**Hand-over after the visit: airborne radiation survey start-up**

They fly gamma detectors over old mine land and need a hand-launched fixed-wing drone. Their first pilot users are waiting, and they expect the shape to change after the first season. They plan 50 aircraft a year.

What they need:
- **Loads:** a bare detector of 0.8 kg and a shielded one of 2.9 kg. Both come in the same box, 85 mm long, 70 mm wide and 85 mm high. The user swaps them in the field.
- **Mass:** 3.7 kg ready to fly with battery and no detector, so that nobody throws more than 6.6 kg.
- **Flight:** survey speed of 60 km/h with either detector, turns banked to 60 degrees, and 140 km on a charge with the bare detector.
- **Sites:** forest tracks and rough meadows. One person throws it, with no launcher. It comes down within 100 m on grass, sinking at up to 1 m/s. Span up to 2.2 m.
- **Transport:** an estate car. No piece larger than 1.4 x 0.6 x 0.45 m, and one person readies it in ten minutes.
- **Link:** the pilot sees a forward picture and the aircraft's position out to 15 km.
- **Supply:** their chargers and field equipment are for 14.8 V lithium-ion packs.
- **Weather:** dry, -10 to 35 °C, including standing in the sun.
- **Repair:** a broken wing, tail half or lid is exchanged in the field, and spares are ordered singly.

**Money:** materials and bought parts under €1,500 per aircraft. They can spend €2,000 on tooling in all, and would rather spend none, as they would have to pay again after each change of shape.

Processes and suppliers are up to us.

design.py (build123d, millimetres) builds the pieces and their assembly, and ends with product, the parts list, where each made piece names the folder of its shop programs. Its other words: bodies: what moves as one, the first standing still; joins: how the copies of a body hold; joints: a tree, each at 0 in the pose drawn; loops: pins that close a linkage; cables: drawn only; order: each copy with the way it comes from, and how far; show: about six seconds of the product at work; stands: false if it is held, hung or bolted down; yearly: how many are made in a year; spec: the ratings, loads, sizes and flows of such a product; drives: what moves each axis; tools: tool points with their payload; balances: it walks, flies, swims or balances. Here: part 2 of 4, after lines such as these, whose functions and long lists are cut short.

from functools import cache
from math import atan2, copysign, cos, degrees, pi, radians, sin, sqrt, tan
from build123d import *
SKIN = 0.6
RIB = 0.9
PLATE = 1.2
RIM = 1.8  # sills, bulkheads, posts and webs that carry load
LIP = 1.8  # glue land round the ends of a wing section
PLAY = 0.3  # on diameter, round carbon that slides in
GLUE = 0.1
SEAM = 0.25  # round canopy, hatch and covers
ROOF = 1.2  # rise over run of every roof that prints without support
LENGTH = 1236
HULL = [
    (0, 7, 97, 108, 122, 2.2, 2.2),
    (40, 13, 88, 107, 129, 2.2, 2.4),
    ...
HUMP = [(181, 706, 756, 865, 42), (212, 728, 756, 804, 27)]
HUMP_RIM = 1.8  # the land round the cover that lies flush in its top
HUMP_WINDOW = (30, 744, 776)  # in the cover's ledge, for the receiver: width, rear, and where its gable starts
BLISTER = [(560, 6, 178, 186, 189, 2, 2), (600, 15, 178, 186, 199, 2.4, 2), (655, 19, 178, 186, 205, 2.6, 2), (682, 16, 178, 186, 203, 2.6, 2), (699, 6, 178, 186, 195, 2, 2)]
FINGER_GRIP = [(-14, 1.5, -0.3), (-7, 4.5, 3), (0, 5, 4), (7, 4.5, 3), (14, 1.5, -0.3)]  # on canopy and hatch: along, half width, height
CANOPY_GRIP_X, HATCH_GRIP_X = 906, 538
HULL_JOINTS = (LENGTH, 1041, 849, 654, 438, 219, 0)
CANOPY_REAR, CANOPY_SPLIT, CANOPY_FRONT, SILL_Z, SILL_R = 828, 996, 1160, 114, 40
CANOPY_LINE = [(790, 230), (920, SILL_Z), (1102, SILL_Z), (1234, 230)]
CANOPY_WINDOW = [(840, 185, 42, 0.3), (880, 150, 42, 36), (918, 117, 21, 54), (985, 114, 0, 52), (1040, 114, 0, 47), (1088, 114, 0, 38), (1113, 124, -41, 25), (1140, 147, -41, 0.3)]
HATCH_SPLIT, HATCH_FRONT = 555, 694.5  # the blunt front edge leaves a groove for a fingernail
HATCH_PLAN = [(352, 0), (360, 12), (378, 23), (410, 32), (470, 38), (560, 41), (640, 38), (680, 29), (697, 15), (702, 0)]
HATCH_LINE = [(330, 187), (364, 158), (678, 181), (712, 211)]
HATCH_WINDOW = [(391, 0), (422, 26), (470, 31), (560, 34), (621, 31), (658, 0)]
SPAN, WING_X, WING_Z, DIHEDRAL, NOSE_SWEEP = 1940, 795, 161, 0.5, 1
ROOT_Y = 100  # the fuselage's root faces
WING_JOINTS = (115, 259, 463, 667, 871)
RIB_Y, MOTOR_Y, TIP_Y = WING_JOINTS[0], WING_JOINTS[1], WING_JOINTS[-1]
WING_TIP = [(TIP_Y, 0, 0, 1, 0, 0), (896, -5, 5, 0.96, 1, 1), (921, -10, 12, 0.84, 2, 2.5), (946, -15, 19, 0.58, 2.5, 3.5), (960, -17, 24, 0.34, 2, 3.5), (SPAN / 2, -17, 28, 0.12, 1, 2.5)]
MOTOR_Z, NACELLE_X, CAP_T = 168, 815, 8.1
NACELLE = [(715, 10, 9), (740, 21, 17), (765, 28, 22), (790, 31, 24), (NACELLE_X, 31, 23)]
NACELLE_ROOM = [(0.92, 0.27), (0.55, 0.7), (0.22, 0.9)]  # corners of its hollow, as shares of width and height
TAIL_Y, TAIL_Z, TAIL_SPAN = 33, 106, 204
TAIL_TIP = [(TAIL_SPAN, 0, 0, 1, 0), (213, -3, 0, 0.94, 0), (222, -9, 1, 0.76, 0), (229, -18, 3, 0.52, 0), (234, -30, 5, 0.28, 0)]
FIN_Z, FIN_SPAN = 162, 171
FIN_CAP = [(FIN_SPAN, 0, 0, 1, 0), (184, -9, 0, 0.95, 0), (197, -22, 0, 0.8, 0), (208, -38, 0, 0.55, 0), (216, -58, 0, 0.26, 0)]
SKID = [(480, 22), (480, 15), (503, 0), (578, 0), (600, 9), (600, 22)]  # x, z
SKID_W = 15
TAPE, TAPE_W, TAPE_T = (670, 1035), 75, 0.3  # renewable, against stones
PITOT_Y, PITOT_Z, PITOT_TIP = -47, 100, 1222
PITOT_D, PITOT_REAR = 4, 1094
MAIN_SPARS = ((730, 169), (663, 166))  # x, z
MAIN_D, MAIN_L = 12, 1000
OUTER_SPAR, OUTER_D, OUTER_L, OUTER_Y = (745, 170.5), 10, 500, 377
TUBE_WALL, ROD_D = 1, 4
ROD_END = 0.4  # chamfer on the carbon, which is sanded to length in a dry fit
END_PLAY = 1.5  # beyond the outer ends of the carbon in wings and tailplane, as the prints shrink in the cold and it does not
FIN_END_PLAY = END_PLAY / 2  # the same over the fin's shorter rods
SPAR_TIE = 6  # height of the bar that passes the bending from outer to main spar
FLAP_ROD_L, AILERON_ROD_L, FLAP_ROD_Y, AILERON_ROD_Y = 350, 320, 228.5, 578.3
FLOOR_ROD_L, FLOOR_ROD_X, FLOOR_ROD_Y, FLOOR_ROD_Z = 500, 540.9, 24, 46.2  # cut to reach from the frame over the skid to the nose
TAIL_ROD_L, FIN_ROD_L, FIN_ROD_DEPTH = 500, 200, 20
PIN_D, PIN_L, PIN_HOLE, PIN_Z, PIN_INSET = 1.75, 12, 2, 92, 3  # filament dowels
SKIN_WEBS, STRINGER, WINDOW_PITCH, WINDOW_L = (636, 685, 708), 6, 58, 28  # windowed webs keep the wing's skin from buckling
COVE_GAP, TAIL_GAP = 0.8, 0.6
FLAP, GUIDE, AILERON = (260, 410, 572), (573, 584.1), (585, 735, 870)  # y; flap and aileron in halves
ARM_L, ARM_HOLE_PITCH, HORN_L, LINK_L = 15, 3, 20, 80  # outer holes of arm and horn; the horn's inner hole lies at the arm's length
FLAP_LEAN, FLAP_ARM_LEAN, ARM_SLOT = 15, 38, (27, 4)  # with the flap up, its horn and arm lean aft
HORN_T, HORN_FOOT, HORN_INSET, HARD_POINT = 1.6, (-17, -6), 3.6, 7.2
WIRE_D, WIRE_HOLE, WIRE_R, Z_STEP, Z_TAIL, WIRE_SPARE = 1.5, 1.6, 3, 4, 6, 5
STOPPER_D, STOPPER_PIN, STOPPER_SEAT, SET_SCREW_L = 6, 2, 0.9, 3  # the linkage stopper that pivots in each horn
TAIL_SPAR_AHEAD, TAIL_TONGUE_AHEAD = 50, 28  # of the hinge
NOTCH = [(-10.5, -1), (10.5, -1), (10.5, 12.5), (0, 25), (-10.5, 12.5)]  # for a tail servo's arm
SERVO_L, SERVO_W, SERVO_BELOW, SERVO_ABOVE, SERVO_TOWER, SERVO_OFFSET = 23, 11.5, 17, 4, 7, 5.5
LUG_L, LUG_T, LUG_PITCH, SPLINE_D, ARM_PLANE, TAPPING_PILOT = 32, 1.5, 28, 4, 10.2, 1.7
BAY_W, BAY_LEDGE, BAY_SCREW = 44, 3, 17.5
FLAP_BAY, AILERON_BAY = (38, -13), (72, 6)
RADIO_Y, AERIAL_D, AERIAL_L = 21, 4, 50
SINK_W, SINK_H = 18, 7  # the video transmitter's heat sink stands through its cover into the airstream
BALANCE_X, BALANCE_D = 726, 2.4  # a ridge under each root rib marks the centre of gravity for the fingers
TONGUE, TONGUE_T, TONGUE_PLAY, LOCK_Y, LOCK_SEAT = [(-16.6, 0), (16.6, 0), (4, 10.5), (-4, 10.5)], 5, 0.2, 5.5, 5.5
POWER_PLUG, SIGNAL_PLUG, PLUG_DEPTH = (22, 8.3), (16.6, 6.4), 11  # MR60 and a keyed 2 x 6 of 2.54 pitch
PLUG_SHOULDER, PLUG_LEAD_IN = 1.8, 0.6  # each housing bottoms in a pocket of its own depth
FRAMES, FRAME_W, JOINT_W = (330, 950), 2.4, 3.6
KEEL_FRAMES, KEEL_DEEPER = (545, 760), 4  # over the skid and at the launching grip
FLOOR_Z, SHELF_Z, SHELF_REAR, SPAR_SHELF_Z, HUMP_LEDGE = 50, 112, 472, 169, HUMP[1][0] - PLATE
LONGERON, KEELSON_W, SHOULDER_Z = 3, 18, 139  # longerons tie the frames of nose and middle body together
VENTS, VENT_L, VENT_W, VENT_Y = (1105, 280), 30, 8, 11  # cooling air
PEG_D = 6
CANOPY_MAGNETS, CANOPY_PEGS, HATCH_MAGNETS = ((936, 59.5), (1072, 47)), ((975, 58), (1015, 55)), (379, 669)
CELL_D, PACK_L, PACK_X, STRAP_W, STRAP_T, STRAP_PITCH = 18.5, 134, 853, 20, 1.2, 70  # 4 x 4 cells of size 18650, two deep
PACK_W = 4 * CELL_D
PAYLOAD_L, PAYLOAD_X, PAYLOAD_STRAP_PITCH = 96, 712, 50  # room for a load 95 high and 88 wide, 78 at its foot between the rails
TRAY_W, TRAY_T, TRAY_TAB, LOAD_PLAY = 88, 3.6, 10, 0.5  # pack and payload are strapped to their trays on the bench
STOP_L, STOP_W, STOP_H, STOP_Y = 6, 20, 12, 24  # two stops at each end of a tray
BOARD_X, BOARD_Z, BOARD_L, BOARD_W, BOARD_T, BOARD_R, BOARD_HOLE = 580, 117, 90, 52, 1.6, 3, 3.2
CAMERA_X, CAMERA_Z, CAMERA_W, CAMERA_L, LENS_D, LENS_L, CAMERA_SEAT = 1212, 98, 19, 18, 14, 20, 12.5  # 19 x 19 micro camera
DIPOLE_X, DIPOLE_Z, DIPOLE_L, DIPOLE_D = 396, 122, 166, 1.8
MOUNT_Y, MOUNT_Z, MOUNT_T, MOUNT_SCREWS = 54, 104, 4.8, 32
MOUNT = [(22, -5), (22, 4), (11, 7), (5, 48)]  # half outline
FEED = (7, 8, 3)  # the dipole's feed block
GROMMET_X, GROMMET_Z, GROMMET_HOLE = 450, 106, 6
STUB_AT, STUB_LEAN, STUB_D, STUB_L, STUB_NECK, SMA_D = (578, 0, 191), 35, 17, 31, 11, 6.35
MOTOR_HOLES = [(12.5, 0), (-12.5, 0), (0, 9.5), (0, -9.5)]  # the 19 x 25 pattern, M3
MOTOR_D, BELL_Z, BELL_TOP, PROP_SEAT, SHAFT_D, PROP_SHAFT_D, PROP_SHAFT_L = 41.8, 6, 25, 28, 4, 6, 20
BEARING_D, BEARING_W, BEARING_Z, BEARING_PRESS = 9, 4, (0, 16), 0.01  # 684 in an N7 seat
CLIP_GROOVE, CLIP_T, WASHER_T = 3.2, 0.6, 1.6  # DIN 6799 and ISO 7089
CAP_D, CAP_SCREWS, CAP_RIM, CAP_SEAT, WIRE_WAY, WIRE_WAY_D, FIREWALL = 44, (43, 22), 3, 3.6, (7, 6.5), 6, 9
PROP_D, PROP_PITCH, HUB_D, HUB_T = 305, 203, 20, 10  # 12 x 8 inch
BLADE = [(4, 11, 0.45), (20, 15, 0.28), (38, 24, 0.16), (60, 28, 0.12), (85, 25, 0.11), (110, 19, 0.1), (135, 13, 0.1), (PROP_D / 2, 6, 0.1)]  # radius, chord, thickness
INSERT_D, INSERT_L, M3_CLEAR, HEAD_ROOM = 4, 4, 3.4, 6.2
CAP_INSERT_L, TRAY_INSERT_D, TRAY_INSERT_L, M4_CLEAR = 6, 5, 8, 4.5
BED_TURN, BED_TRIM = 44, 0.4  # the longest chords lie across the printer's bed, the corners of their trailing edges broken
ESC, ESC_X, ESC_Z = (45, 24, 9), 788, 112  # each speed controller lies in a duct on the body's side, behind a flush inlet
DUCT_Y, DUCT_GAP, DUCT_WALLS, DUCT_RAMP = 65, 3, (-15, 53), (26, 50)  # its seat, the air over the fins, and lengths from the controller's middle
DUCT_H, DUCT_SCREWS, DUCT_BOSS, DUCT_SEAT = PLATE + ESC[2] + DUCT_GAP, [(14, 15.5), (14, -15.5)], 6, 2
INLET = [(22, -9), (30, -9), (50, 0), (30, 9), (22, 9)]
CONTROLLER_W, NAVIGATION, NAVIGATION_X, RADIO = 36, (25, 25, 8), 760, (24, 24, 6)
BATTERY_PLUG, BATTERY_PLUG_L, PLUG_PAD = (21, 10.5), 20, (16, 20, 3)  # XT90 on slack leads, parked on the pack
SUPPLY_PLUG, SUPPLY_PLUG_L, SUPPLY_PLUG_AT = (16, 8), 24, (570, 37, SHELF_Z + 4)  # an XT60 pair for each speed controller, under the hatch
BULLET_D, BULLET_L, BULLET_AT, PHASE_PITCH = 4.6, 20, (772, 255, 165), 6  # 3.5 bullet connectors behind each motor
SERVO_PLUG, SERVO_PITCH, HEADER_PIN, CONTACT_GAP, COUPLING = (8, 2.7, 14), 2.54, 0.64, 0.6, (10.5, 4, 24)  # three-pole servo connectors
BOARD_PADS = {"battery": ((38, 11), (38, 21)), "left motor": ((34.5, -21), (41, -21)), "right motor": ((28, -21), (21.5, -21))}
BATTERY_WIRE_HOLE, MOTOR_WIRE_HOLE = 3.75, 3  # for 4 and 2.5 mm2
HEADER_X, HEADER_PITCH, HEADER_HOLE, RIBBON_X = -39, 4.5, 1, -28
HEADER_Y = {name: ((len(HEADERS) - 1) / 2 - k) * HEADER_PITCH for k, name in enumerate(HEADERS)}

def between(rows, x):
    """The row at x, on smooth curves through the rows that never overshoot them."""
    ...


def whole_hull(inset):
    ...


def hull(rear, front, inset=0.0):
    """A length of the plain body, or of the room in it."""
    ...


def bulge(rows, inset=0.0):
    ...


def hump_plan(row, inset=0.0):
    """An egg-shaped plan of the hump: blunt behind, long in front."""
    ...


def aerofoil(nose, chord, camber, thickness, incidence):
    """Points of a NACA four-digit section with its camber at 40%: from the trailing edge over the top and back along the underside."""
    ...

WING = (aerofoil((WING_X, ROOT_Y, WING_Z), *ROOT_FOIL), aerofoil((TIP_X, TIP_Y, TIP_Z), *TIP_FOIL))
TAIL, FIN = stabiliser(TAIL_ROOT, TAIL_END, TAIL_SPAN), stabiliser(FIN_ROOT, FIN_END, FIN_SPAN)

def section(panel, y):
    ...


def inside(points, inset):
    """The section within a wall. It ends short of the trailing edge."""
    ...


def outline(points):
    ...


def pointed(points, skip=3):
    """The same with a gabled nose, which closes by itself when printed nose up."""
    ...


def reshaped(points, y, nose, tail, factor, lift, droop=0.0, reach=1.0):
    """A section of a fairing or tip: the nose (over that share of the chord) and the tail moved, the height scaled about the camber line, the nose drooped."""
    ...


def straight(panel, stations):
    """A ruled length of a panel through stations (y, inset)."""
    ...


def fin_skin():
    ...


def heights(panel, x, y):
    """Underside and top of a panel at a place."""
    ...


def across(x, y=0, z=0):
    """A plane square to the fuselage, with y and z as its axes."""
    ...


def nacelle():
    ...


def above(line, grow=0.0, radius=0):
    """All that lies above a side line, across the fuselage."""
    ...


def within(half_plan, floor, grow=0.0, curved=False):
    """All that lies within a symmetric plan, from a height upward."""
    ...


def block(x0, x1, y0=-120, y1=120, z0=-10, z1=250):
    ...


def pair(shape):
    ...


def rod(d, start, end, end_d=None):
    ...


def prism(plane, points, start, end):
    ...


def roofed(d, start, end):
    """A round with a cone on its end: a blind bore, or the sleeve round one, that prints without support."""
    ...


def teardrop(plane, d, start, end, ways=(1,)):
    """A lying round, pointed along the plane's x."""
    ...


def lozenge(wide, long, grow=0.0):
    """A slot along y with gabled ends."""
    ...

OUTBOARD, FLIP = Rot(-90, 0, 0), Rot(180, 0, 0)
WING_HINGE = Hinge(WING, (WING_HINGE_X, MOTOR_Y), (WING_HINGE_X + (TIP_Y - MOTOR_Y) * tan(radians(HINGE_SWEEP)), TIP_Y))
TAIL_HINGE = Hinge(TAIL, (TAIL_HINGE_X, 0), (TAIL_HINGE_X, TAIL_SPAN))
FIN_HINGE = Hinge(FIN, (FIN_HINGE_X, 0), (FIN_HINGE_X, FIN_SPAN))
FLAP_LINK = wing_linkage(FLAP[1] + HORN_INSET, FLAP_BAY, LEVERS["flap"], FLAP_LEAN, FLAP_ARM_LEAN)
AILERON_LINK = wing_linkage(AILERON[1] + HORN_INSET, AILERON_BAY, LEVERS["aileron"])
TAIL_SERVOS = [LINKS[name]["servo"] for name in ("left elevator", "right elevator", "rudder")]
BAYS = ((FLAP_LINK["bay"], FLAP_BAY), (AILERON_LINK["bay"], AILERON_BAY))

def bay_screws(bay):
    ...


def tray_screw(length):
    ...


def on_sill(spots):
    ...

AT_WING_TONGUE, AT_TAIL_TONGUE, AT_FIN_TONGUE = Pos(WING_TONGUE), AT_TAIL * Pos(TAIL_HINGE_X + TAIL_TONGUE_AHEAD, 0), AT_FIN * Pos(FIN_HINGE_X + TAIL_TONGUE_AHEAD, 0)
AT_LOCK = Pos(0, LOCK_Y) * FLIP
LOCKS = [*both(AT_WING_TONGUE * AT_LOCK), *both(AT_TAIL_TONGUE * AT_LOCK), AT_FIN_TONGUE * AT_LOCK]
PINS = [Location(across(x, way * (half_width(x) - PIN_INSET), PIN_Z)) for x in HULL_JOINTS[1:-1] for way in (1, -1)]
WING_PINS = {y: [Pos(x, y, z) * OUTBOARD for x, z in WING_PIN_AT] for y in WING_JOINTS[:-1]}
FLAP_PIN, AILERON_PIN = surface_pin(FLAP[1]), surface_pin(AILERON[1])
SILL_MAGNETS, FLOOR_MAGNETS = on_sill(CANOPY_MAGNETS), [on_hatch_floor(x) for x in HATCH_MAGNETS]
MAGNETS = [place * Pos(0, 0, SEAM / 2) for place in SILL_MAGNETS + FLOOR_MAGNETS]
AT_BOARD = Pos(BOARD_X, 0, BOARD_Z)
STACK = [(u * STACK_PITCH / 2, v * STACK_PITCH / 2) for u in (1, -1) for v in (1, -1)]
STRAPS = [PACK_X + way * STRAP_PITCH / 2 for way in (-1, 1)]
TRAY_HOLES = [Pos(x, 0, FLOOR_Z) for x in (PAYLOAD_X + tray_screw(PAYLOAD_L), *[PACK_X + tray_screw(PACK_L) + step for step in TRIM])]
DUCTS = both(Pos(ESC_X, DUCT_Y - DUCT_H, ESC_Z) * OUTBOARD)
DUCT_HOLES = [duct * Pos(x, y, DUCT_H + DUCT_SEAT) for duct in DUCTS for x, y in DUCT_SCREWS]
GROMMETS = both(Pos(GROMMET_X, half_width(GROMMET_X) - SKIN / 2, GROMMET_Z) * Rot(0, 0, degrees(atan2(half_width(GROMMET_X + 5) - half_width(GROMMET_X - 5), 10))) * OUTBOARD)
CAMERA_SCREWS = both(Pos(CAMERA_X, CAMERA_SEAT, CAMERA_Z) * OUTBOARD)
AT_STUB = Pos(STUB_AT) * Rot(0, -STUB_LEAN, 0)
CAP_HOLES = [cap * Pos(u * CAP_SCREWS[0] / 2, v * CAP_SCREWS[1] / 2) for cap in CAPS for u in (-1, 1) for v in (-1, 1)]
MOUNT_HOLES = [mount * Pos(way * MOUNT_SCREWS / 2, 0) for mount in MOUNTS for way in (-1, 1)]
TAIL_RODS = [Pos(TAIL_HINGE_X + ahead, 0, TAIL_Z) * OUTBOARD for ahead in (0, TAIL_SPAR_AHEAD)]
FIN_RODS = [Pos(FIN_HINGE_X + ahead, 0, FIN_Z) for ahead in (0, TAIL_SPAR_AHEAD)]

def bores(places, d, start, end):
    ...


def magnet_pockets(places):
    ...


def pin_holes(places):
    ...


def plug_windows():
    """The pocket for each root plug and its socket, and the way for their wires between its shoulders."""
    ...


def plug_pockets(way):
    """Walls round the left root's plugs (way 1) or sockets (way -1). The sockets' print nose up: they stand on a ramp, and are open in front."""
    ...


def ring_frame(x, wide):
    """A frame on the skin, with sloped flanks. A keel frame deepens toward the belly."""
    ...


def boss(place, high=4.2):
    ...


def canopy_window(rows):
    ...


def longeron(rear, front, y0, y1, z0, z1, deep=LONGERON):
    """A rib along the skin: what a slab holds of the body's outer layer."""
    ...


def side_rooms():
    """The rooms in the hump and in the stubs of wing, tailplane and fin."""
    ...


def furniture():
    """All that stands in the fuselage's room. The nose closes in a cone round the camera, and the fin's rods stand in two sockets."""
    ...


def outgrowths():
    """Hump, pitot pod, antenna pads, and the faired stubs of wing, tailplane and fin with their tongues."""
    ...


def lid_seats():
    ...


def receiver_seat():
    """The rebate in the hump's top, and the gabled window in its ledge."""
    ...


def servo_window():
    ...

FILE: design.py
@cache
def fuselage_holes():
    holes = magnet_pockets(MAGNETS) + bores(on_sill(CANOPY_PEGS), PEG_D + PLAY, -2, 1)
    # Carbon and dowels
    holes += [teardrop(Plane(Pos(x, 0, z) * OUTBOARD), MAIN_D + PLAY, -110, 110) for x, z in MAIN_SPARS]
    holes += [roofed(ROD_D + PLAY, (HULL_JOINTS[1], y, FLOOR_ROD_Z), (FLOOR_ROD_X + ROD_END, y, FLOOR_ROD_Z)) for y in (FLOOR_ROD_Y, -FLOOR_ROD_Y)]
    holes += bores(TAIL_RODS, ROD_D + PLAY, -40, 40) + bores(FIN_RODS, ROD_D + PLAY, -FIN_ROD_DEPTH - GLUE, 1) + pin_holes(PINS)
    # Inserts, root sockets, tail servos and satellite receiver
    holes += bores(LOCKS, INSERT_D, -TONGUE_T, TONGUE_T) + bores([AT_BOARD * Pos(spot) for spot in STACK], INSERT_D, -8, 1)
    holes += bores(TRAY_HOLES, TRAY_INSERT_D, -TRAY_INSERT_L - 1.5, 1)
    holes += plug_windows() + [place * servo_window() for place in TAIL_SERVOS] + [receiver_seat()]
    # Camera and pitot tube
    holes += [rod(LENS_D + PLAY, (CAMERA_X, 0, CAMERA_Z), (LENGTH + 1, 0, CAMERA_Z)), *bores(CAMERA_SCREWS, 2.4, -4, 1), *bores(CAMERA_SCREWS, 4.4, 0, 20)]
    holes += [rod(PITOT_D + 2 * GLUE, (PITOT_REAR, PITOT_Y, PITOT_Z), (PITOT_TIP, PITOT_Y, PITOT_Z))]
    # The speed controllers' inlets and screws
    holes += [prism(Plane(duct), INLET, DUCT_H - 1, DUCT_H + 5) for duct in DUCTS] + bores(DUCT_HOLES, 2.5, -DUCT_SEAT - 1, 1) + bores(DUCT_HOLES, 4.8, 0, 3)
    # Antennas and vents
    holes += bores(MOUNT_HOLES, TAPPING_PILOT, -8, 1) + bores(GROMMETS, GROMMET_HOLE, -3, 3)
    return holes + [prism(Plane((x, way * VENT_Y, 0), x_dir=(0, 1, 0)), lozenge(VENT_W, VENT_L), 0, 70) for x in VENTS for way in (1, -1)]


def fuselage_section(rear, front):
    def near(solids):
        return [solid for solid in solids if (box := solid.bounding_box(optimal=False)).max.X > rear + GLUE and box.min.X < front - GLUE]

    with BuildPart() as room:
        add(hull(rear - 0.3, front + 0.3, SKIN))
        add([ring_frame(x, JOINT_W if x in HULL_JOINTS else FRAME_W) for x in HULL_JOINTS[1:-1] + FRAMES + KEEL_FRAMES if rear <= x <= front], mode=Mode.SUBTRACT)
        add(near(side_rooms()))
        add(near(furniture()), mode=Mode.SUBTRACT)
    with BuildPart() as shell:
        add(hull(rear - 0.3, front + 0.3))
        add(near(outgrowths()))
        add(block(rear, front), mode=Mode.INTERSECT)
        add(near(lid_seats()), mode=Mode.SUBTRACT)
        add(room.part, mode=Mode.SUBTRACT)
        add(near(fuselage_holes()), mode=Mode.SUBTRACT)
    return shell.part


def cut_length(whole, rear, front):
    with BuildPart() as piece:
        add(whole)
        add(block(rear, front), mode=Mode.INTERSECT)
    return piece.part


def make_nose():
    return fuselage_section(HULL_JOINTS[1], HULL_JOINTS[0])


def make_battery_bay():
    return fuselage_section(HULL_JOINTS[2], HULL_JOINTS[1])


def make_centre_body():
    return fuselage_section(HULL_JOINTS[3], HULL_JOINTS[2])


def make_avionics_bay():
    return fuselage_section(HULL_JOINTS[4], HULL_JOINTS[3])


def make_rear_body():
    return fuselage_section(HULL_JOINTS[5], HULL_JOINTS[4])


def make_tail_cone():
    return fuselage_section(HULL_JOINTS[6], HULL_JOINTS[5])


def finger_grip(x):
    """A low ridge on the crown, by which a lid is lifted off its magnets."""
    tops = [between(HULL, x + along)[4] for along, _, _ in FINGER_GRIP]
    return bulge([(x + along, half, top - 4, top - 2, top + high, 2.5, 2) for (along, half, high), top in zip(FINGER_GRIP, tops)])


@cache
def canopy():
    with BuildPart() as rim:
        add(block(CANOPY_REAR - 1, LENGTH))
        add(above(CANOPY_LINE, -SEAM - RIM, SILL_R), mode=Mode.SUBTRACT)
        add([boss(place) for place in SILL_MAGNETS])
        add(canopy_window(CANOPY_WINDOW), mode=Mode.SUBTRACT)
    with BuildPart() as room:
        add(hull(CANOPY_REAR + SEAM + RIM, CANOPY_FRONT, SKIN))
        add(rim.part, mode=Mode.SUBTRACT)
        add(longeron(CANOPY_REAR, CANOPY_FRONT, -LONGERON / 2, LONGERON / 2, SILL_Z, 250), mode=Mode.SUBTRACT)
        add(ring_frame(CANOPY_SPLIT, FRAME_W), mode=Mode.SUBTRACT)
    with BuildPart() as hood:
        add(hull(CANOPY_REAR + 0.3, CANOPY_FRONT))
        add(finger_grip(CANOPY_GRIP_X))
        add(above(CANOPY_LINE, -SEAM, SILL_R), mode=Mode.INTERSECT)
        add(room.part, mode=Mode.SUBTRACT)
        add(magnet_pockets(MAGNETS[:4]), mode=Mode.SUBTRACT)
        add([place * rod(PEG_D + 1, (0, 0, 0.5), (0, 0, -1.8), 1.4) for place in on_sill(CANOPY_PEGS)])
    return hood.part


def make_canopy_front():
    return cut_length(canopy(), CANOPY_SPLIT, LENGTH)


def make_canopy_rear():
    return cut_length(canopy(), 0, CANOPY_SPLIT)


@cache
def hatch():
    rear, front = HATCH_PLAN[0][0] - 1, HATCH_PLAN[-1][0] + 1
    with BuildPart() as rim:
        add(block(rear - 1, front + 1))
        add(above(HATCH_LINE, -SEAM - PLATE), mode=Mode.SUBTRACT)
        add([boss(place) for place in FLOOR_MAGNETS])
        add(within(HATCH_WINDOW, 140), mode=Mode.SUBTRACT)
    with BuildPart() as room:
        add(hull(rear, front, SKIN) & block(0, LENGTH, z0=145))
        add(bulge(BLISTER, SKIN))
        add(within(HATCH_PLAN, 140, -0.4 - PLATE, curved=True), mode=Mode.INTERSECT)
        add(rim.part, mode=Mode.SUBTRACT)
        add(ring_frame(HATCH_SPLIT, FRAME_W), mode=Mode.SUBTRACT)
        add(block(HATCH_SPLIT, STUB_AT[0] + 12, -8, 8, STUB_AT[2] - 6), mode=Mode.SUBTRACT)
    with BuildPart() as lid:
        add(hull(rear, front))
        add([bulge(BLISTER), finger_grip(HATCH_GRIP_X)])
        add(above(HATCH_LINE, -SEAM) & within(HATCH_PLAN, 140, -0.4, curved=True), mode=Mode.INTERSECT)
        add(room.part, mode=Mode.SUBTRACT)
        add(magnet_pockets(MAGNETS[4:]), mode=Mode.SUBTRACT)
        with Locations(AT_STUB * Pos(0, 0, 10)):
            CounterBoreHole((SMA_D + 0.15) / 2, (STUB_NECK + 2 * PLAY) / 2, 10 + GLUE, 25)
    return lid.part


def make_hatch_front():
    return cut_length(hatch(), HATCH_SPLIT, HATCH_FRONT)


def make_hatch_rear():
    return cut_length(hatch(), 0, HATCH_SPLIT)


def make_hump_cover():
    """A flat radome. The satellite receiver is stuck to its underside, inside a fence that enters the ledge's window."""
    with BuildPart() as cover:
        extrude(Face(hump_plan(HUMP[1], HUMP_RIM + SEAM)), amount=PLATE, dir=(0, 0, -1))
        with BuildSketch(Plane.XY.offset(HUMP_LEDGE)), Locations((NAVIGATION_X, 0)):
            RectangleRounded(HUMP_WINDOW[0] - 2 * PLAY, HUMP_WINDOW[0] - 2 * PLAY, 2)
            Rectangle(NAVIGATION[0] + 2 * PLAY, NAVIGATION[1] + 2 * PLAY, mode=Mode.SUBTRACT)
        extrude(amount=-RIM)
    return cover.part


def make_skid():
    with BuildPart() as skid:
        with BuildSketch(Plane.XZ) as side:
            Polygon(*SKID, align=None)
            fillet(side.vertices().group_by(Axis.Y)[0], 20)
        extrude(amount=SKID_W / 2, both=True)
        chamfer([e for e in skid.edges() if abs(e.center().Y) > 1 and e.center().Z < SKID[0][1] - 1], 2.1, 2.1)
        add(hull(HULL_JOINTS[4], HULL_JOINTS[3], -GLUE / 2), mode=Mode.SUBTRACT)
    return skid.part


def make_belly_tape():
    with BuildPart() as tape:
        add(block(*TAPE, -TAPE_W / 2, TAPE_W / 2, 0, FLOOR_Z))
        add(whole_hull(-GLUE / 2 - TAPE_T), mode=Mode.INTERSECT)
        add(whole_hull(-GLUE / 2), mode=Mode.SUBTRACT)
    return tape.part


def tray(length, strap_pitch):
    """A load lies between its stops, the straps run in grooves under it, and a thumb screw through its tab locks it to the floor."""
    face = length / 2 + LOAD_PLAY
    end, side = face + STOP_L, TRAY_W / 2
    half_plan = [(-end, side - 3), (8 - end, side), (end - 4, side), (end, side - 4), (end, 18), (tray_screw(length) + 7, 6)]
    with BuildPart() as sled:
        with BuildSketch() as plan:
            Polygon(*[(x, -y) for x, y in half_plan], *half_plan[::-1], align=None)
            fillet(plan.vertices(), 3)
            with GridLocations(0, PACK_W / 2, 1, 2):
                RectangleRounded(strap_pitch - STRAP_W - 10, PACK_W / 2 - 8, 3, mode=Mode.SUBTRACT)
            bay = face - (strap_pitch + STRAP_W) / 2
            with GridLocations(2 * face - bay, PACK_W / 2, 2, 2):
                RectangleRounded(bay - 6, PACK_W / 2 - 8, 3, mode=Mode.SUBTRACT)
            with GridLocations(strap_pitch, PACK_W + 1.5 * STRAP_T, 2, 2):
                Rectangle(STRAP_W + 1, 2.5 * STRAP_T, mode=Mode.SUBTRACT)
            with Locations((tray_screw(length), 0)):
                Circle(M4_CLEAR / 2, mode=Mode.SUBTRACT)
        extrude(amount=TRAY_T)
        with BuildSketch(), GridLocations(strap_pitch, 0, 2, 1):
            Rectangle(STRAP_W + 1, PACK_W)
        extrude(amount=STRAP_T + PLAY, mode=Mode.SUBTRACT)
        stop = [(face, 0), (end, 0), (face + 3, STOP_H), (face + 1, STOP_H), (face, STOP_H - 2)]
        for way in (1, -1):
            add(pair(prism(Plane.XZ, [(way * x, TRAY_T + z) for x, z in stop], STOP_Y - STOP_W / 2, STOP_Y + STOP_W / 2)))
    return sled.part


def make_battery_tray():
    return tray(PACK_L, STRAP_PITCH)


def make_payload_tray():
    return tray(PAYLOAD_L, PAYLOAD_STRAP_PITCH)


def make_cooling_duct():
    """It holds a speed controller clear of the shell, and leads the inlet's air over its fins. The phase wires leave through the ramp."""
    (rear, front), (foot, crest), side = DUCT_WALLS, DUCT_RAMP, ESC[1] / 2 + PLAY
    with BuildPart() as duct:
        add(block(-ESC[0] / 2, front, -side - PLATE, side + PLATE, 0, PLATE))
        add(pair(block(rear, front, side, side + PLATE, 0, DUCT_H)))
        add(prism(Plane.XZ, [(foot, PLATE), (front, PLATE), (front, DUCT_H), (crest, DUCT_H)], -side, side))
        add([teardrop(Plane((0, k * PHASE_PITCH, PLATE + ESC[2] / 2), (0, 0, 1), (1, 0, 0)), BULLET_D + PLAY, foot, front) for k in (-1, 0, 1)], mode=Mode.SUBTRACT)
        with Locations(*DUCT_SCREWS):
            Cylinder(DUCT_BOSS / 2, DUCT_H, align=UP)
            Hole(TAPPING_PILOT / 2)
    return duct.part


def make_antenna_mount():
    with BuildPart() as mount:
        with BuildSketch() as face:
            Polygon(*MOUNT, *[(-x, y) for x, y in MOUNT[::-1]], align=None)
            fillet(face.vertices(), 3)
            with GridLocations(MOUNT_SCREWS, 0, 2, 1):
                Circle(1.25, mode=Mode.SUBTRACT)
        extrude(amount=MOUNT_T)
        # The dipole and its lead lie in a cross of grooves
        with BuildSketch():
            with Locations((0, DIPOLE_Z - MOUNT_Z)):
                Rectangle(FEED[0] + 2 * GLUE, FEED[1] + 2 * GLUE)
                Rectangle(DIPOLE_D + PLAY, DIPOLE_L)
                Rectangle(MOUNT_SCREWS, DIPOLE_D + 2 * PLAY)
        extrude(amount=FEED[2], mode=Mode.SUBTRACT)
    return mount.part


# ---------------------------------------------------------------- Wing. The left pieces are drawn, the right ones mirrored

def mirrored(left):
    with BuildPart() as right:
        mirror(left, about=Plane.XZ)
    return right.part


def across_bed(part):
    with BuildPart() as turned:
        add(part, rotation=(0, BED_TURN, 0))
        box = turned.part.bounding_box()
        add(block(box.min.X + BED_TRIM, LENGTH, 0, SPAN, -LENGTH, box.max.Z - BED_TRIM), mode=Mode.INTERSECT)
    return turned.part


def panel_room(panel, y0, y1):
    """The room in a length of wing or stabiliser, with a land at each end."""
    return straight(panel, [(y0 - 1, LIP), (y0 + RIB, LIP), (y0 + RIB + LIP, SKIN), (y1 - RIB - LIP, SKIN), (y1 - RIB, LIP), (y1 + 1, LIP)])


def web(x, y0, y1, wall=SKIN):
    return block(x - wall / 2, x + wall / 2, y0 - 2, y1 + 2, -50, 250)


def skin_web(x, y0, y1, bays):
    """A web with gabled windows. Over a servo bay only its upper stringer runs on."""
    gaps = [(place.position.Y - bay[0] / 2 - BAY_SCREW, place.position.Y + bay[0] / 2 + BAY_LEDGE) for place, bay in bays if abs(place.position.X - x) < BAY_W / 2]
    count = int((y1 - y0) // WINDOW_PITCH)
    with BuildPart() as plate:
        add(web(x, y0, y1))
        for y in [(y0 + y1) / 2 + (k - (count - 1) / 2) * WINDOW_PITCH for k in range(count)]:
            low, high = heights(WING, x, y)
            if high - low > 3 * STRINGER and not any(start - WINDOW_PITCH / 2 < y < end + WINDOW_PITCH for start, end in gaps):
                add(prism(Plane((x, y, (low + high) / 2), x_dir=(0, 0, -1), z_dir=(1, 0, 0)), lozenge(high - low - 2 * STRINGER, WINDOW_L), -SKIN, SKIN), mode=Mode.SUBTRACT)
        for start, end in gaps:
            low, high = heights(WING, x, end)
            add(prism(across(x), [(start, low - 2), (end + (high - STRINGER - low + 2) * ROOF, low - 2), (end, high - STRINGER), (start, high - STRINGER)], -SKIN, SKIN), mode=Mode.SUBTRACT)
    return plate.part


def pin_sleeves(places):
    """Sleeves for the dowels of a wing joint. Their cones grow out of the webs."""
    with BuildPart() as sleeve:
        add([roofed(PIN_HOLE + 2 * PLATE, (0, 0, 0), (0, 0, way * (PIN_L / 2 + PLATE))) for way in (1, -1)])
    return [place * sleeve.part for place in places]


def joint_lands(y):
    """At a joint outboard of the motor, each dowel has a post from skin to skin, and each spar's sleeve a collar for the glue."""
    spars = [(spot, MAIN_D) for spot in MAIN_SPARS if y < MAIN_L / 2] + [(OUTER_SPAR, OUTER_D)] * (y > OUTER_Y)
    found = [prism(Plane(place.position), lozenge(RIM, PIN_L), -30, 30) for place in WING_PINS.get(y, [])]
    for (x, z), d in spars:
        bore, long = (d + PLAY) / 2, RIB + LIP * ROOF
        with BuildPart() as collar:
            with BuildSketch(Plane((x, y, z))):
                Polygon((0, -long), (bore, -long), (bore + LIP, -RIB), (bore + LIP, RIB), (bore, long), (0, long), align=None)
            revolve(axis=Axis((x, y, z), (0, 1, 0)))
        found.append(collar.part)
    return found


def main_spars(wall=0.0):
    return [roofed(MAIN_D + PLAY + 2 * wall, (x, 0, z), (x, MAIN_L / 2 - ROD_END + END_PLAY, z)) for x, z in MAIN_SPARS]


def outer_spar(wall=0.0):
    x, z = OUTER_SPAR
    return roofed(OUTER_D + PLAY + 2 * wall, (x, TIP_Y + 5, z), (x, OUTER_Y + ROD_END, z))


def bay_frame(place, bay):
    """The doubler and the two screw bosses round a bay."""
    with BuildPart() as pad:
        with BuildSketch(Plane.XY.offset(-1)):
            Polygon(*lozenge(BAY_W, bay[0], LIP), align=None)
        extrude(amount=1 + 2 * PLATE)
        add([rod(8 + 14 * ROOF, (x, y, -0.8), (x, y, PLATE + INSERT_L + 1), 8) for x, y in bay_screws(bay)])
    return place * pad.part


def bay_opening(place, bay):
    with BuildPart() as opening:
        with BuildSketch(Plane.XY.offset(PLATE)):
            Polygon(*lozenge(BAY_W, bay[0], SEAM), align=None)
        extrude(amount=-5)
        with BuildSketch():
            Polygon(*lozenge(BAY_W - 2 * BAY_LEDGE, bay[0] - 20), align=None)
            with Locations(*bay_screws(bay)):
                Circle(INSERT_D / 2)
        extrude(amount=8)
    return place * opening.part


def nacelle_room():
    with BuildPart() as room:
        for x in (750, 765, 790, NACELLE_X - FIREWALL):
            _, wide, high = between(NACELLE, x)
            half = [(u * wide, v * high) for u, v in NACELLE_ROOM] + [(-u * wide, v * high) for u, v in NACELLE_ROOM[::-1]]
            with BuildSketch(across(x, MOTOR_Y, MOTOR_Z)):
                Polygon(*half, *[(-u, -v) for u, v in half], align=None)
        loft(ruled=True)
        with BuildSketch(across(NACELLE_X + 1, MOTOR_Y, MOTOR_Z)):
            Polygon((20, 0), (0, 16), (-20, 0), (0, -16), align=None)
        extrude(amount=-FIREWALL - 2)
    return room.part


@cache
def wing_section(number):
    """Sections 1 and 2 meet in the nacelle's middle, and both are printed from there."""
    y0, y1 = WING_JOINTS[number - 1 : number + 1]
    bays = [(place, bay) for place, bay in BAYS if y0 < place.position.Y < y1]
    socket = (WING_HINGE.at(MOTOR_Y + 3), WING_HINGE.at(FLAP_ROD_Y + ROD_END))
    pins = WING_PINS[y0] + WING_PINS.get(y1, [])
    webs = {1: (*SKIN_WEBS, OUTER_SPAR[0]), 4: SKIN_WEBS[::2]}.get(number, SKIN_WEBS)
    with BuildPart() as room:
        add(panel_room(WING, y0, y1))
        if number <= 2:
            add(nacelle_room())
        add([web(MAIN_SPARS[1][0], y0, y1), *[skin_web(x, y0, y1, bays) for x in webs], *pin_sleeves(pins)], mode=Mode.SUBTRACT)
        if number <= 3:
            add([web(MAIN_SPARS[0][0], y0, y1), *main_spars(SKIN)], mode=Mode.SUBTRACT)
        if number == 1:
            add([web(socket[1].X, y0, y1), roofed(ROD_D + PLAY + 2 * PLATE, *socket)], mode=Mode.SUBTRACT)
        else:
            add([web(OUTER_SPAR[0], y0, y1), outer_spar(SKIN), WING_HINGE.cove(y0 - 2, y1 + 2, SKIN)], mode=Mode.SUBTRACT)
            add(joint_lands(y0) + joint_lands(y1), mode=Mode.SUBTRACT)
        if number in (2, 3):
            x, z = MAIN_SPARS[0]
            add(block(x, OUTER_SPAR[0], OUTER_Y + 1, MAIN_L / 2 - 1, z - SPAR_TIE / 2, z + SPAR_TIE / 2), mode=Mode.SUBTRACT)
        for bay in bays:
            add(bay_frame(*bay), mode=Mode.SUBTRACT)
    with BuildPart() as wing:
        add(straight(WING, [(y0, 0), (y1, 0)]))
        if number <= 2:
            add(nacelle() & block(0, LENGTH, y0, y1))
        add(room.part, mode=Mode.SUBTRACT)
        add(pin_holes(pins), mode=Mode.SUBTRACT)
        if number <= 2:
            add(bores(CAP_HOLES[:4], INSERT_D, -CAP_INSERT_L - 1.5, 1), mode=Mode.SUBTRACT)
        if number <= 3:
            add(main_spars(), mode=Mode.SUBTRACT)
        if number == 1:
            add(roofed(ROD_D + PLAY, *socket), mode=Mode.SUBTRACT)
        else:
            add([outer_spar(), WING_HINGE.cove(y0 - 2, y1 + 2)], mode=Mode.SUBTRACT)
        for bay in bays:
            add(bay_opening(*bay), mode=Mode.SUBTRACT)
    return wing.part

def tongue_socket():
    """The slot for a tongue, with the counterbore for its screw."""
    with BuildPart() as socket:
        with BuildSketch():
            Polygon(*TONGUE, align=None)
            offset(amount=PLAY, kind=Kind.INTERSECTION)
        extrude(amount=TONGUE_T / 2 + TONGUE_PLAY, both=True)
        add(bores([AT_LOCK], M3_CLEAR, -TONGUE_T / 2 - 1.2, LOCK_SEAT) + bores([AT_LOCK], HEAD_ROOM, LOCK_SEAT, 20))
    return socket.part


def tongue_block(high):
    return prism(Plane.XY, [(-19.5, -2), (19.5, -2), (19.5, 1), (6, 12.6), (6, high), (-6, high), (-6, 12.6), (-19.5, 1)], -30, 30)


@cache
def root_rib():
    with BuildPart() as room:
        add(straight(WING, [(ROOT_Y + PLATE, LIP), (RIB_Y + 1, LIP)]))
        add([*main_spars(PLATE), *[web(x, ROOT_Y, RIB_Y, PLATE) for x, _ in MAIN_SPARS], AT_WING_TONGUE * tongue_block(17)], mode=Mode.SUBTRACT)
        add([*plug_pockets(1), *bores(WING_PINS[RIB_Y], PIN_HOLE + 2 * LIP, ROOT_Y - RIB_Y, 2)], mode=Mode.SUBTRACT)
    with BuildPart() as rib:
        add(straight(WING, [(ROOT_Y, 0), (RIB_Y, 0)]))
        with BuildSketch(Plane(Pos(BALANCE_X, ROOT_Y, heights(WING, BALANCE_X, ROOT_Y)[0]) * OUTBOARD)):
            Circle(BALANCE_D / 2)
        extrude(amount=RIB_Y - ROOT_Y)
        add(room.part, mode=Mode.SUBTRACT)
        add([*main_spars(), AT_WING_TONGUE * tongue_socket(), *plug_windows(), *pin_holes(WING_PINS[RIB_Y])], mode=Mode.SUBTRACT)
        add([lead_in(MAIN_D, (x, ROOT_Y, z)) for x, z in MAIN_SPARS], mode=Mode.SUBTRACT)
    return rib.part


def lead_in(d, mouth):
    return rod(d + PLAY + 1.5, Vector(mouth) - Vector(0, 0.3, 0), Vector(mouth) + Vector(0, 0.9, 0), d + PLAY - 0.5)


def tip_shell(panel, rows, solid_end, sockets, vent):
    """A hollow tip on a flat rib, with a blind socket (diameter, mouth, floor) for each rod that it traps."""
    y0, y1 = rows[0][0], rows[-1][0]
    sections = [reshaped(section(panel, y0), *between(rows, y0 + (y1 - y0) * k / 10)) for k in range(11)]
    with BuildPart() as room:
        add(Solid.make_loft([pointed(inside(points, SKIN + 0.05)[1:-1]) for points in sections]))
        add(block(-50, LENGTH, y0 + RIB, y1 - solid_end, -50, 250), mode=Mode.INTERSECT)
        add([roofed(d + 2 * PLATE, mouth, end) for d, mouth, end in sockets], mode=Mode.SUBTRACT)
    with BuildPart() as tip:
        add(Solid.make_loft([outline(points) for points in sections]))
        add(room.part, mode=Mode.SUBTRACT)
        add([roofed(*socket) for socket in sockets], mode=Mode.SUBTRACT)
        with Locations(Pos(vent, y0, sum(heights(panel, vent, y0)) / 2) * OUTBOARD):
            Hole(3.5, 2 * RIB)
    return tip.part


@cache
def make_left_wing_tip():
    spar = Vector(OUTER_SPAR[0], OUTER_Y + OUTER_L, OUTER_SPAR[1])
    sockets = [(OUTER_D + 2 * PLAY, spar - WING_HINGE.axis * 8, spar + WING_HINGE.axis * (END_PLAY - ROD_END)), (ROD_D + PLAY, WING_HINGE.at(TIP_Y - 2), WING_HINGE.at(AILERON_ROD_Y) + WING_HINGE.axis * (AILERON_ROD_L - ROD_END + END_PLAY))]
    return tip_shell(WING, WING_TIP, 9, sockets, 690)


def control_surface(hinge, y0, y1, foot=RIB, horn=None, pin=None):
    """A hollow surface with a sleeve for the hinge rod. Its foot is solid where it takes the horn."""
    with BuildPart() as room:
        add(hinge.surface(y0 + foot, y1 - RIB, SKIN))
        add(rod(ROD_D + PLAY + 2 * SKIN, hinge.at(y0 - 1), hinge.at(y1 + 1)), mode=Mode.SUBTRACT)
        with BuildSketch(Plane(hinge.at(y0 - 1), x_dir=hinge.axis.cross(Vector(0, 0, 1)), z_dir=hinge.axis)):
            Rectangle(SKIN, 30)
        extrude(amount=y1 - y0 + 2, mode=Mode.SUBTRACT)
        if pin and not horn:
            add(block(pin.position.X - PIN_INSET, pin.position.X + PIN_INSET, y1 - PIN_L / 2 - LIP, y1), mode=Mode.SUBTRACT)
    with BuildPart() as surface:
        add(hinge.surface(y0, y1))
        add(room.part, mode=Mode.SUBTRACT)
        add(rod(ROD_D + PLAY, hinge.at(y0 - 1), hinge.at(y1 + 1)), mode=Mode.SUBTRACT)
        if pin:
            add(pin_holes([pin]), mode=Mode.SUBTRACT)
        # A breather for each cell
        centre, radius, ahead, _ = hinge.nose(y0)
        for d, spot in ((1.2, centre + ahead * (radius + (ROD_D + PLAY) / 2) / 2), (1.2, centre - ahead * 4.2)):
            add(rod(d, spot - hinge.axis, spot + hinge.axis * (foot + 1)), mode=Mode.SUBTRACT)
        if horn:
            # The horn's slot, with a roof that is bridged in one layer
            slot, deeper = (horn * block(HORN_FOOT[0] - GLUE, HORN_FOOT[1] + GLUE, -HORN_T / 2 - GLUE, side, 0, ARM_L + GLUE) for side in (HORN_T / 2 + GLUE, HORN_T))
            add(deeper & block(0, LENGTH, y0, slot.bounding_box().max.Y, -50), mode=Mode.SUBTRACT)
    return surface.part


@cache
def make_left_flap_inner():
    return control_surface(WING_HINGE, *FLAP[:2], pin=FLAP_PIN)


@cache
def make_left_flap_outer():
    return control_surface(WING_HINGE, *FLAP[1:], HARD_POINT, FLAP_LINK["horn"], FLAP_PIN)


@cache
def make_left_aileron_inner():
    return control_surface(WING_HINGE, *AILERON[:2], pin=AILERON_PIN)


@cache
def make_left_aileron_outer():
    return control_surface(WING_HINGE, *AILERON[1:], HARD_POINT, AILERON_LINK["horn"], AILERON_PIN)


@cache
def make_left_hinge_guide():
    """It carries the ends of two hinge rods, and is hollow behind them."""
    y0, y1 = GUIDE
    with BuildPart() as guide:
        add(straight(WING, [(y0, 0), (y1, 0)]))
        add(WING_HINGE.cove(y0 - 1, y1 + 1, -GLUE), mode=Mode.INTERSECT)
        add(rod(ROD_D + PLAY, WING_HINGE.at(y0 - 1), WING_HINGE.at(y1 + 1)), mode=Mode.SUBTRACT)
        add(WING_HINGE.surface(y0 + RIB, y1 + 1, PLATE) & block(0, WING_HINGE.at(y0).X - ROD_D, y0, TIP_Y), mode=Mode.SUBTRACT)
    return guide.part


def bay_cover(bay, sink=False):
    """A flat cover with two posts for the servo's lugs and a slot for its arm."""
    arm_y = -bay[1]
    with BuildPart() as cover:
        with BuildSketch() as plan:
            Polygon(*lozenge(BAY_W, bay[0]), align=None)
            fillet(plan.vertices(), 2)
            with Locations(*bay_screws(bay)):
                Circle(M3_CLEAR / 2, mode=Mode.SUBTRACT)
            with Locations((-SERVO_OFFSET, arm_y)):
                SlotOverall(*ARM_SLOT, mode=Mode.SUBTRACT)
            if sink:
                with Locations((0, RADIO_Y)):
                    Rectangle(SINK_W + 2 * PLAY, SINK_W + 2 * PLAY, mode=Mode.SUBTRACT)
        extrude(amount=PLATE)
        with BuildSketch(Plane.XZ.offset(ARM_PLANE - arm_y)):
            with Locations((0, PLATE + SERVO_W / 2)):
                Rectangle(LUG_L + 2, SERVO_W)
                Rectangle(SERVO_L + PLAY, SERVO_W, mode=Mode.SUBTRACT)
                with GridLocations(LUG_PITCH, 0, 2, 1):
                    Circle(TAPPING_PILOT / 2, mode=Mode.SUBTRACT)
        extrude(amount=6)
    return cover.part


def make_nacelle_cap():
    with BuildPart() as cap:
        with BuildSketch():
            Ellipse(*NACELLE[-1][1:])
        extrude(amount=CAP_RIM)
        with BuildSketch(Plane.XY.offset(CAP_RIM)):
            Ellipse(*NACELLE[-1][1:])
        with BuildSketch(Plane.XY.offset(CAP_T)):
            Ellipse(CAP_D / 2 + 2, CAP_D / 2)
        loft()
        with BuildSketch():
            Circle(BEARING_D / 2)
            with Locations(*MOTOR_HOLES):
                Circle(M3_CLEAR / 2)
            with GridLocations(*CAP_SCREWS, 2, 2):
                Circle(M3_CLEAR / 2)
            with GridLocations(2 * WIRE_WAY[0], 2 * WIRE_WAY[1], 2, 2):
                Circle(WIRE_WAY_D / 2)
        extrude(amount=CAP_T, mode=Mode.SUBTRACT)
        with BuildSketch(Plane.XY.offset(CAP_SEAT)):
            with GridLocations(CAP_SCREWS[0] + 10, CAP_SCREWS[1], 2, 2):
                SlotCenterToCenter(10, HEAD_ROOM)
        extrude(amount=CAP_T, mode=Mode.SUBTRACT)
    return cap.part


def make_left_root_rib():
    return across_bed(root_rib())


def make_left_wing_root():
    return across_bed(wing_section(1))


def make_left_wing_inner():
    return wing_section(2)


def make_left_wing_middle():
    return wing_section(3)


def make_left_wing_outer():
    return wing_section(4)


def make_left_flap_cover():
    return bay_cover(FLAP_BAY)


def make_left_aileron_cover():
    return bay_cover(AILERON_BAY)


# ---------------------------------------------------------------- Tail

def fixed_surface(skin, hinge, span):
    """A tailplane half or the fin: it slides over its rod, the tongue and the top of the servo."""
    x = hinge.at(0).X
    spar = ((x + TAIL_SPAR_AHEAD, -2, 0), (x + TAIL_SPAR_AHEAD, span + 2, 0))
    with BuildPart() as room:
        add(panel_room(hinge.panel, 0, span))
        add([web(x + TAIL_SPAR_AHEAD, 0, span), rod(ROD_D + PLAY + 2 * SKIN, *spar), hinge.cove(-2, span + 2, SKIN)], mode=Mode.SUBTRACT)
        add(Pos(x + TAIL_TONGUE_AHEAD, 0) * tongue_block(13.2), mode=Mode.SUBTRACT)
    with BuildPart() as fixed:
        add(skin)
        add(room.part, mode=Mode.SUBTRACT)
        add([hinge.cove(-2, span + 2), rod(ROD_D + PLAY, *spar), Pos(x + TAIL_TONGUE_AHEAD, 0) * tongue_socket()], mode=Mode.SUBTRACT)
        with BuildSketch(Plane((x + LINK_L, 0, 0))):
            Polygon(*NOTCH, align=None)
        extrude(amount=-ARM_L, mode=Mode.SUBTRACT)
    return fixed.part


def tail_surface(hinge, span):
    return control_surface(hinge, TAIL_GAP, span - TAIL_GAP, ARM_PLANE + 2.4, Pos(hinge.at(ARM_PLANE)) * Pos(0, 0, -ARM_L))


def tail_end(hinge, rows, solid_end, rod_end):
    x, y = hinge.at(0).X, rows[0][0]
    sockets = [(ROD_D + PLAY, (u, y - 1, 0), (u, rod_end - ROD_END, 0)) for u in (x, x + TAIL_SPAR_AHEAD)]
    return tip_shell(hinge.panel, rows, solid_end, sockets, x + TAIL_SPAR_AHEAD / 2)


@cache
def make_left_tailplane():
    return fixed_surface(straight(TAIL, [(0, 0), (TAIL_SPAN, 0)]), TAIL_HINGE, TAIL_SPAN)


@cache
def make_left_elevator():
    return tail_surface(TAIL_HINGE, TAIL_SPAN)


def make_tailplane_tip():
    return tail_end(TAIL_HINGE, TAIL_TIP, 4.5, TAIL_ROD_L / 2 - TAIL_Y + END_PLAY)


def make_fin():
    return fixed_surface(fin_skin(), FIN_HINGE, FIN_SPAN)


def make_rudder():
    return tail_surface(FIN_HINGE, FIN_SPAN)


def make_fin_cap():
    return tail_end(FIN_HINGE, FIN_CAP, 4.5, FIN_ROD_L - FIN_ROD_DEPTH + FIN_END_PLAY)


# ---------------------------------------------------------------- Right-hand pieces

def make_right_root_rib():
    return mirrored(make_left_root_rib())


def make_right_wing_root():
    return mirrored(make_left_wing_root())


def make_right_wing_inner():
    return mirrored(make_left_wing_inner())


def make_right_wing_middle():
    return mirrored(make_left_wing_middle())


def make_right_wing_outer():
    return mirrored(make_left_wing_outer())


def make_right_wing_tip():
    return mirrored(make_left_wing_tip())


def make_right_flap_inner():
    return mirrored(make_left_flap_inner())


def make_right_flap_outer():
    return mirrored(make_left_flap_outer())


def make_right_aileron_inner():
    return mirrored(make_left_aileron_inner())


def make_right_aileron_outer():
    return mirrored(make_left_aileron_outer())


def make_right_hinge_guide():
    return mirrored(make_left_hinge_guide())


def make_right_flap_cover():
    return mirrored(make_left_flap_cover())


def make_right_aileron_cover():
    return mirrored(bay_cover(AILERON_BAY, sink=True))


def make_right_tailplane():
    return mirrored(make_left_tailplane())


def make_right_elevator():
    return mirrored(make_left_elevator())


# ---------------------------------------------------------------- Pushrod and board

PUSHROD = [(-WIRE_SPARE, Z_STEP), (LINK_L, Z_STEP), (LINK_L, -Z_STEP), (LINK_L + Z_TAIL, -Z_STEP)]
STOPPER_TOP, STOPPER_TAP, STOPPER_END = Z_STEP + WIRE_D / 2 + SET_SCREW_L, 5.5, -3.8
UP, DOWN = (Align.CENTER, Align.CENTER, Align.MIN), (Align.CENTER, Align.CENTER, Align.MAX)


def make_pushrod():
    with BuildPart() as wire:
        with BuildLine(Plane.XZ):
            FilletPolyline(*PUSHROD, radius=WIRE_R)
        with BuildSketch(across(-WIRE_SPARE, 0, Z_STEP)):
            Circle(WIRE_D / 2)
        sweep()
    return wire.part


def make_power_board():
    with BuildPart() as board:
        with BuildSketch():
            RectangleRounded(BOARD_L, BOARD_W, BOARD_R)
            with Locations(*STACK):
                Circle(BOARD_HOLE / 2, mode=Mode.SUBTRACT)
            with Locations(*[(HEADER_X, y) for y in HEADER_Y.values()]), GridLocations(SERVO_PITCH, 0, 3, 1):
                Circle(HEADER_HOLE / 2, mode=Mode.SUBTRACT)
            for name, pads in BOARD_PADS.items():
                with Locations(*pads):
                    Circle((BATTERY_WIRE_HOLE if name == "battery" else MOTOR_WIRE_HOLE) / 2, mode=Mode.SUBTRACT)
        extrude(amount=BOARD_T)
    return board.part


# ---------------------------------------------------------------- Bought units

def make_servo():
    with BuildPart() as case:
        with BuildSketch(Plane((SERVO_OFFSET, 0, -SERVO_BELOW))):
            RectangleRounded(SERVO_L, SERVO_W, 1)
        extrude(amount=SERVO_BELOW + SERVO_ABOVE)
        with BuildSketch(Plane((SERVO_OFFSET, 0, 0))):
            RectangleRounded(LUG_L, SERVO_W, 1.5)
            with GridLocations(LUG_PITCH, 0, 2, 1):
                Circle(1.2, mode=Mode.SUBTRACT)
        extrude(amount=LUG_T)
        with BuildSketch():
            Circle(SERVO_W / 2 - 0.25)
            with Locations((SERVO_OFFSET, 0)):
                Circle(3)
        extrude(amount=SERVO_TOWER)
        Cylinder((SPLINE_D + 0.06) / 2, SERVO_TOWER, align=UP, mode=Mode.SUBTRACT)
    return case.part


def make_servo_arm():
    """The output shaft, with the arm screwed to its spline."""
    with BuildPart() as output:
        Cylinder(SPLINE_D / 2, ARM_PLANE + 2, align=UP)
        with Locations((0, 0, SERVO_TOWER + 0.3)):
            Cylinder(3.3, ARM_PLANE - SERVO_TOWER, align=UP)
        with BuildSketch(Plane.XY.offset(ARM_PLANE)):
            Circle(3.3)
            Polygon((0, -2.8), (ARM_L, -2), (ARM_L, 2), (0, 2.8), align=None)
            with Locations((ARM_L, 0)):
                Circle(2)
            with Locations(*[(ARM_L - ARM_HOLE_PITCH * k, 0) for k in range(3)]):
                Circle(WIRE_HOLE / 2, mode=Mode.SUBTRACT)
        extrude(amount=HORN_T / 2, both=True)
    return output.part


def make_horn():
    with BuildPart() as horn:
        with BuildSketch(Plane.XZ):
            tip = ARM_L - HORN_L
            Polygon((2.6, tip), (2.6, 1.8), (HORN_FOOT[1], 6.5), (HORN_FOOT[1], ARM_L), (HORN_FOOT[0], ARM_L), (HORN_FOOT[0], 8.5), (-1.8, tip - 1.8), align=None)
            with Locations((0, tip)):
                Circle(2.6)
            with Locations((0, 0), (0, tip)):
                Circle(STOPPER_PIN / 2 + 0.05, mode=Mode.SUBTRACT)
        extrude(amount=HORN_T / 2, both=True)
    return horn.part


def make_linkage_stopper():
    """Its set screw clamps the pushrod: the neutral is set here, and the rod is freed to take a stabiliser or a servo off."""
    with BuildPart() as stopper:
        with Locations((0, 0, STOPPER_SEAT)):
            Cylinder(STOPPER_D / 2, STOPPER_TOP - STOPPER_SEAT, align=UP)
            Cylinder(STOPPER_PIN / 2, STOPPER_SEAT - STOPPER_END, align=DOWN)
        with Locations((0, 0, STOPPER_TOP)):
            Hole(1.5, STOPPER_TAP)
        with Locations(across(0, 0, Z_STEP)):
            Hole(WIRE_HOLE / 2)
    return stopper.part


def make_set_screw():
    with BuildPart() as part:
        Cylinder(1.5, SET_SCREW_L, align=DOWN)
        chamfer(part.edges().sort_by(Axis.Z)[0], 0.35)
        with BuildSketch():
            RegularPolygon(0.75, 6, major_radius=False)
        extrude(amount=-1.2, mode=Mode.SUBTRACT)
    return part.part


def make_motor_stator():
    """Base, bearing tube and twelve wound teeth of 35 x 10."""
    with BuildPart() as stator:
        with BuildSketch():
            Circle(16.5)
            with Locations(*MOTOR_HOLES):
                Circle(1.5, mode=Mode.SUBTRACT)
            with GridLocations(2 * WIRE_WAY[0], 2 * WIRE_WAY[1], 2, 2):
                Circle(WIRE_WAY_D / 2, mode=Mode.SUBTRACT)
        extrude(amount=5)
        Cylinder(6, BEARING_Z[1] + BEARING_W, align=UP)
        with Locations((0, 0, 13.5)):
            Cylinder(8.5, 10)
            with PolarLocations(12, 12):
                Box(8, 3.8, 13)
            with PolarLocations(16.6, 12):
                Box(1.2, 6.6, 10)
        Hole(3.6)
        with Locations(*[(0, 0, z) for z in BEARING_Z]):
            Cylinder((BEARING_D - BEARING_PRESS) / 2, BEARING_W, align=UP, mode=Mode.SUBTRACT)
    return stator.part


def make_motor_bell():
    """The bell with fourteen magnets, its shaft and the propeller's seat."""
    with BuildPart() as bell:
        with BuildSketch(Plane.XZ):
            shaft, rim, shoulder = SHAFT_D / 2, MOTOR_D / 2, BEARING_Z[1] + BEARING_W
            Polygon((0, -2), (shaft, -2), (shaft, -CLIP_T - 0.05), (CLIP_GROOVE / 2, -CLIP_T - 0.05), (CLIP_GROOVE / 2, 0), (shaft, 0), (shaft, shoulder), (2.7, shoulder), (2.7, shoulder + 1.5),
                    (rim - 1.2, shoulder + 1.5), (rim - 1.2, BELL_Z), (rim, BELL_Z), (rim, BELL_TOP - 2.5), (rim - 3, BELL_TOP), (8, BELL_TOP), (8, PROP_SEAT),
                    (PROP_SHAFT_D / 2, PROP_SEAT), (PROP_SHAFT_D / 2, PROP_SEAT + PROP_SHAFT_L), (0, PROP_SEAT + PROP_SHAFT_L), align=None)
        revolve(axis=Axis.Z)
        with Locations((0, 0, 13.5)), PolarLocations(rim - 2.1, 14):
            Box(2, 6.6, 10)
        with Locations((0, 0, BELL_TOP)), PolarLocations(13, 6):
            Hole(4, 4)
    return bell.part


def make_motor_bearing():
    with BuildPart() as bearing:
        Cylinder(BEARING_D / 2, BEARING_W, align=UP)
        Hole(SHAFT_D / 2)
    return bearing.part


def make_shaft_clip():
    with BuildPart() as clip:
        with BuildSketch():
            Circle(3.5)
            Circle(CLIP_GROOVE / 2, mode=Mode.SUBTRACT)
            Polygon((0, -1.1), (4, -2), (4, 2), (0, 1.1), align=None, mode=Mode.SUBTRACT)
        extrude(amount=CLIP_T)
    return clip.part


@cache
def make_left_propeller():
    sections = []
    for k in range(13):
        radius, chord, thickness = between(BLADE, BLADE[0][0] + (PROP_D / 2 - BLADE[0][0]) * k / 12)
        angle = min(degrees(atan2(PROP_PITCH, 2 * pi * radius)), 20 + radius / 2)
        sections.append(Pos(0, radius, HUB_T / 2) * Rot(0, angle + 180, 0) * outline(aerofoil((0.45 * chord, 0, 0), chord, -0.03, thickness, 0)[::2]))
    with BuildPart() as propeller:
        Cylinder(HUB_D / 2, HUB_T, align=UP)
        with PolarLocations(0, 2):
            add(Solid.make_loft(sections))
        Hole((PROP_SHAFT_D + GLUE) / 2)
    return propeller.part


def make_right_propeller():
    return mirrored(make_left_propeller())


def carbon(d, length, wall=0):
    with BuildPart() as stick:
        Cylinder(d / 2, length, align=UP)
        chamfer(stick.edges().filter_by(GeomType.CIRCLE), ROD_END)
        if wall:
            Hole(d / 2 - wall)
    return stick.part


def make_battery():
    with BuildPart() as pack:
        with BuildSketch(across(0, 0, PACK_W / 2)):
            with GridLocations(CELL_D, CELL_D, 4, 4):
                Circle(CELL_D / 2 - 0.01)
            RectangleRounded(PACK_W - 4, PACK_W - 4, CELL_D / 2)
        extrude(amount=PACK_L / 2, both=True)
        # Bands of tape under the straps
        with BuildSketch(*[across(x - PACK_X, 0, PACK_W / 2) for x in STRAPS]):
            RectangleRounded(PACK_W, PACK_W, CELL_D / 2)
        extrude(amount=1.5 * STRAP_W, both=True)
    return pack.part


def strap(high, corner):
    """Closed round a tray's bar and a load of that height."""
    under = STRAP_T + PLAY - TRAY_T
    with BuildPart() as band:
        with BuildSketch(across(0)) as loop:
            Polygon((-PACK_W / 2, under), (PACK_W / 2, under), (PACK_W / 2, high), (-PACK_W / 2, high), align=None)
            fillet(loop.vertices().group_by(Axis.Y)[-1], corner)
            held = loop.sketch_local
            offset(amount=STRAP_T)
            add(held, mode=Mode.SUBTRACT)
        extrude(amount=STRAP_W / 2, both=True)
    return band.part


def make_battery_strap():
    return strap(PACK_W, CELL_D / 2)


def make_payload_strap():
    return strap(0, 0.5)


def make_tray_screw():
    """Knurled thumb screw, DIN 464 M4 x 10."""
    with BuildPart() as part:
        Cylinder(4, 6, align=UP)
        with Locations((0, 0, 6)):
            Cylinder(8, 3.5, align=UP)
        Cylinder(2, 10, align=DOWN)
        ends = part.edges().sort_by(Axis.Z)
        chamfer([ends[0], ends[-1]], 0.5)
    return part.part


def keyed(size, shrink=0.0):
    """A plug's section: two corners are cut, so that it mates one way only."""
    x, y = size[0] / 2 - shrink, size[1] / 2 - shrink
    return [(-x, -y), (x - y / 2, -y), (x, -y / 2), (x, y / 2), (x - y / 2, y), (-x, y)]


def socket(size, length=PLUG_DEPTH):
    with BuildPart() as housing:
        Box(*size, length, align=DOWN)
        with BuildSketch():
            Polygon(*keyed(size, 0.8), align=None)
        extrude(amount=-length / 2, mode=Mode.SUBTRACT)
    return housing.part


def plug(size, length=PLUG_DEPTH):
    with BuildPart() as housing:
        Box(*size, length, align=UP)
        with BuildSketch():
            Polygon(*keyed(size, 0.8), align=None)
        extrude(amount=0.3 - length / 2)
        chamfer(housing.edges().group_by(Axis.Z)[0], PLUG_LEAD_IN)
    return housing.part


def make_plug_pad():
    with BuildPart() as pad:
        Box(*PLUG_PAD, align=DOWN)
    return pad.part


def make_supply_coupling():
    with BuildPart() as housing:
        with BuildSketch():
            Polygon(*keyed(SUPPLY_PLUG), align=None)
        extrude(amount=SUPPLY_PLUG_L)
    return housing.part
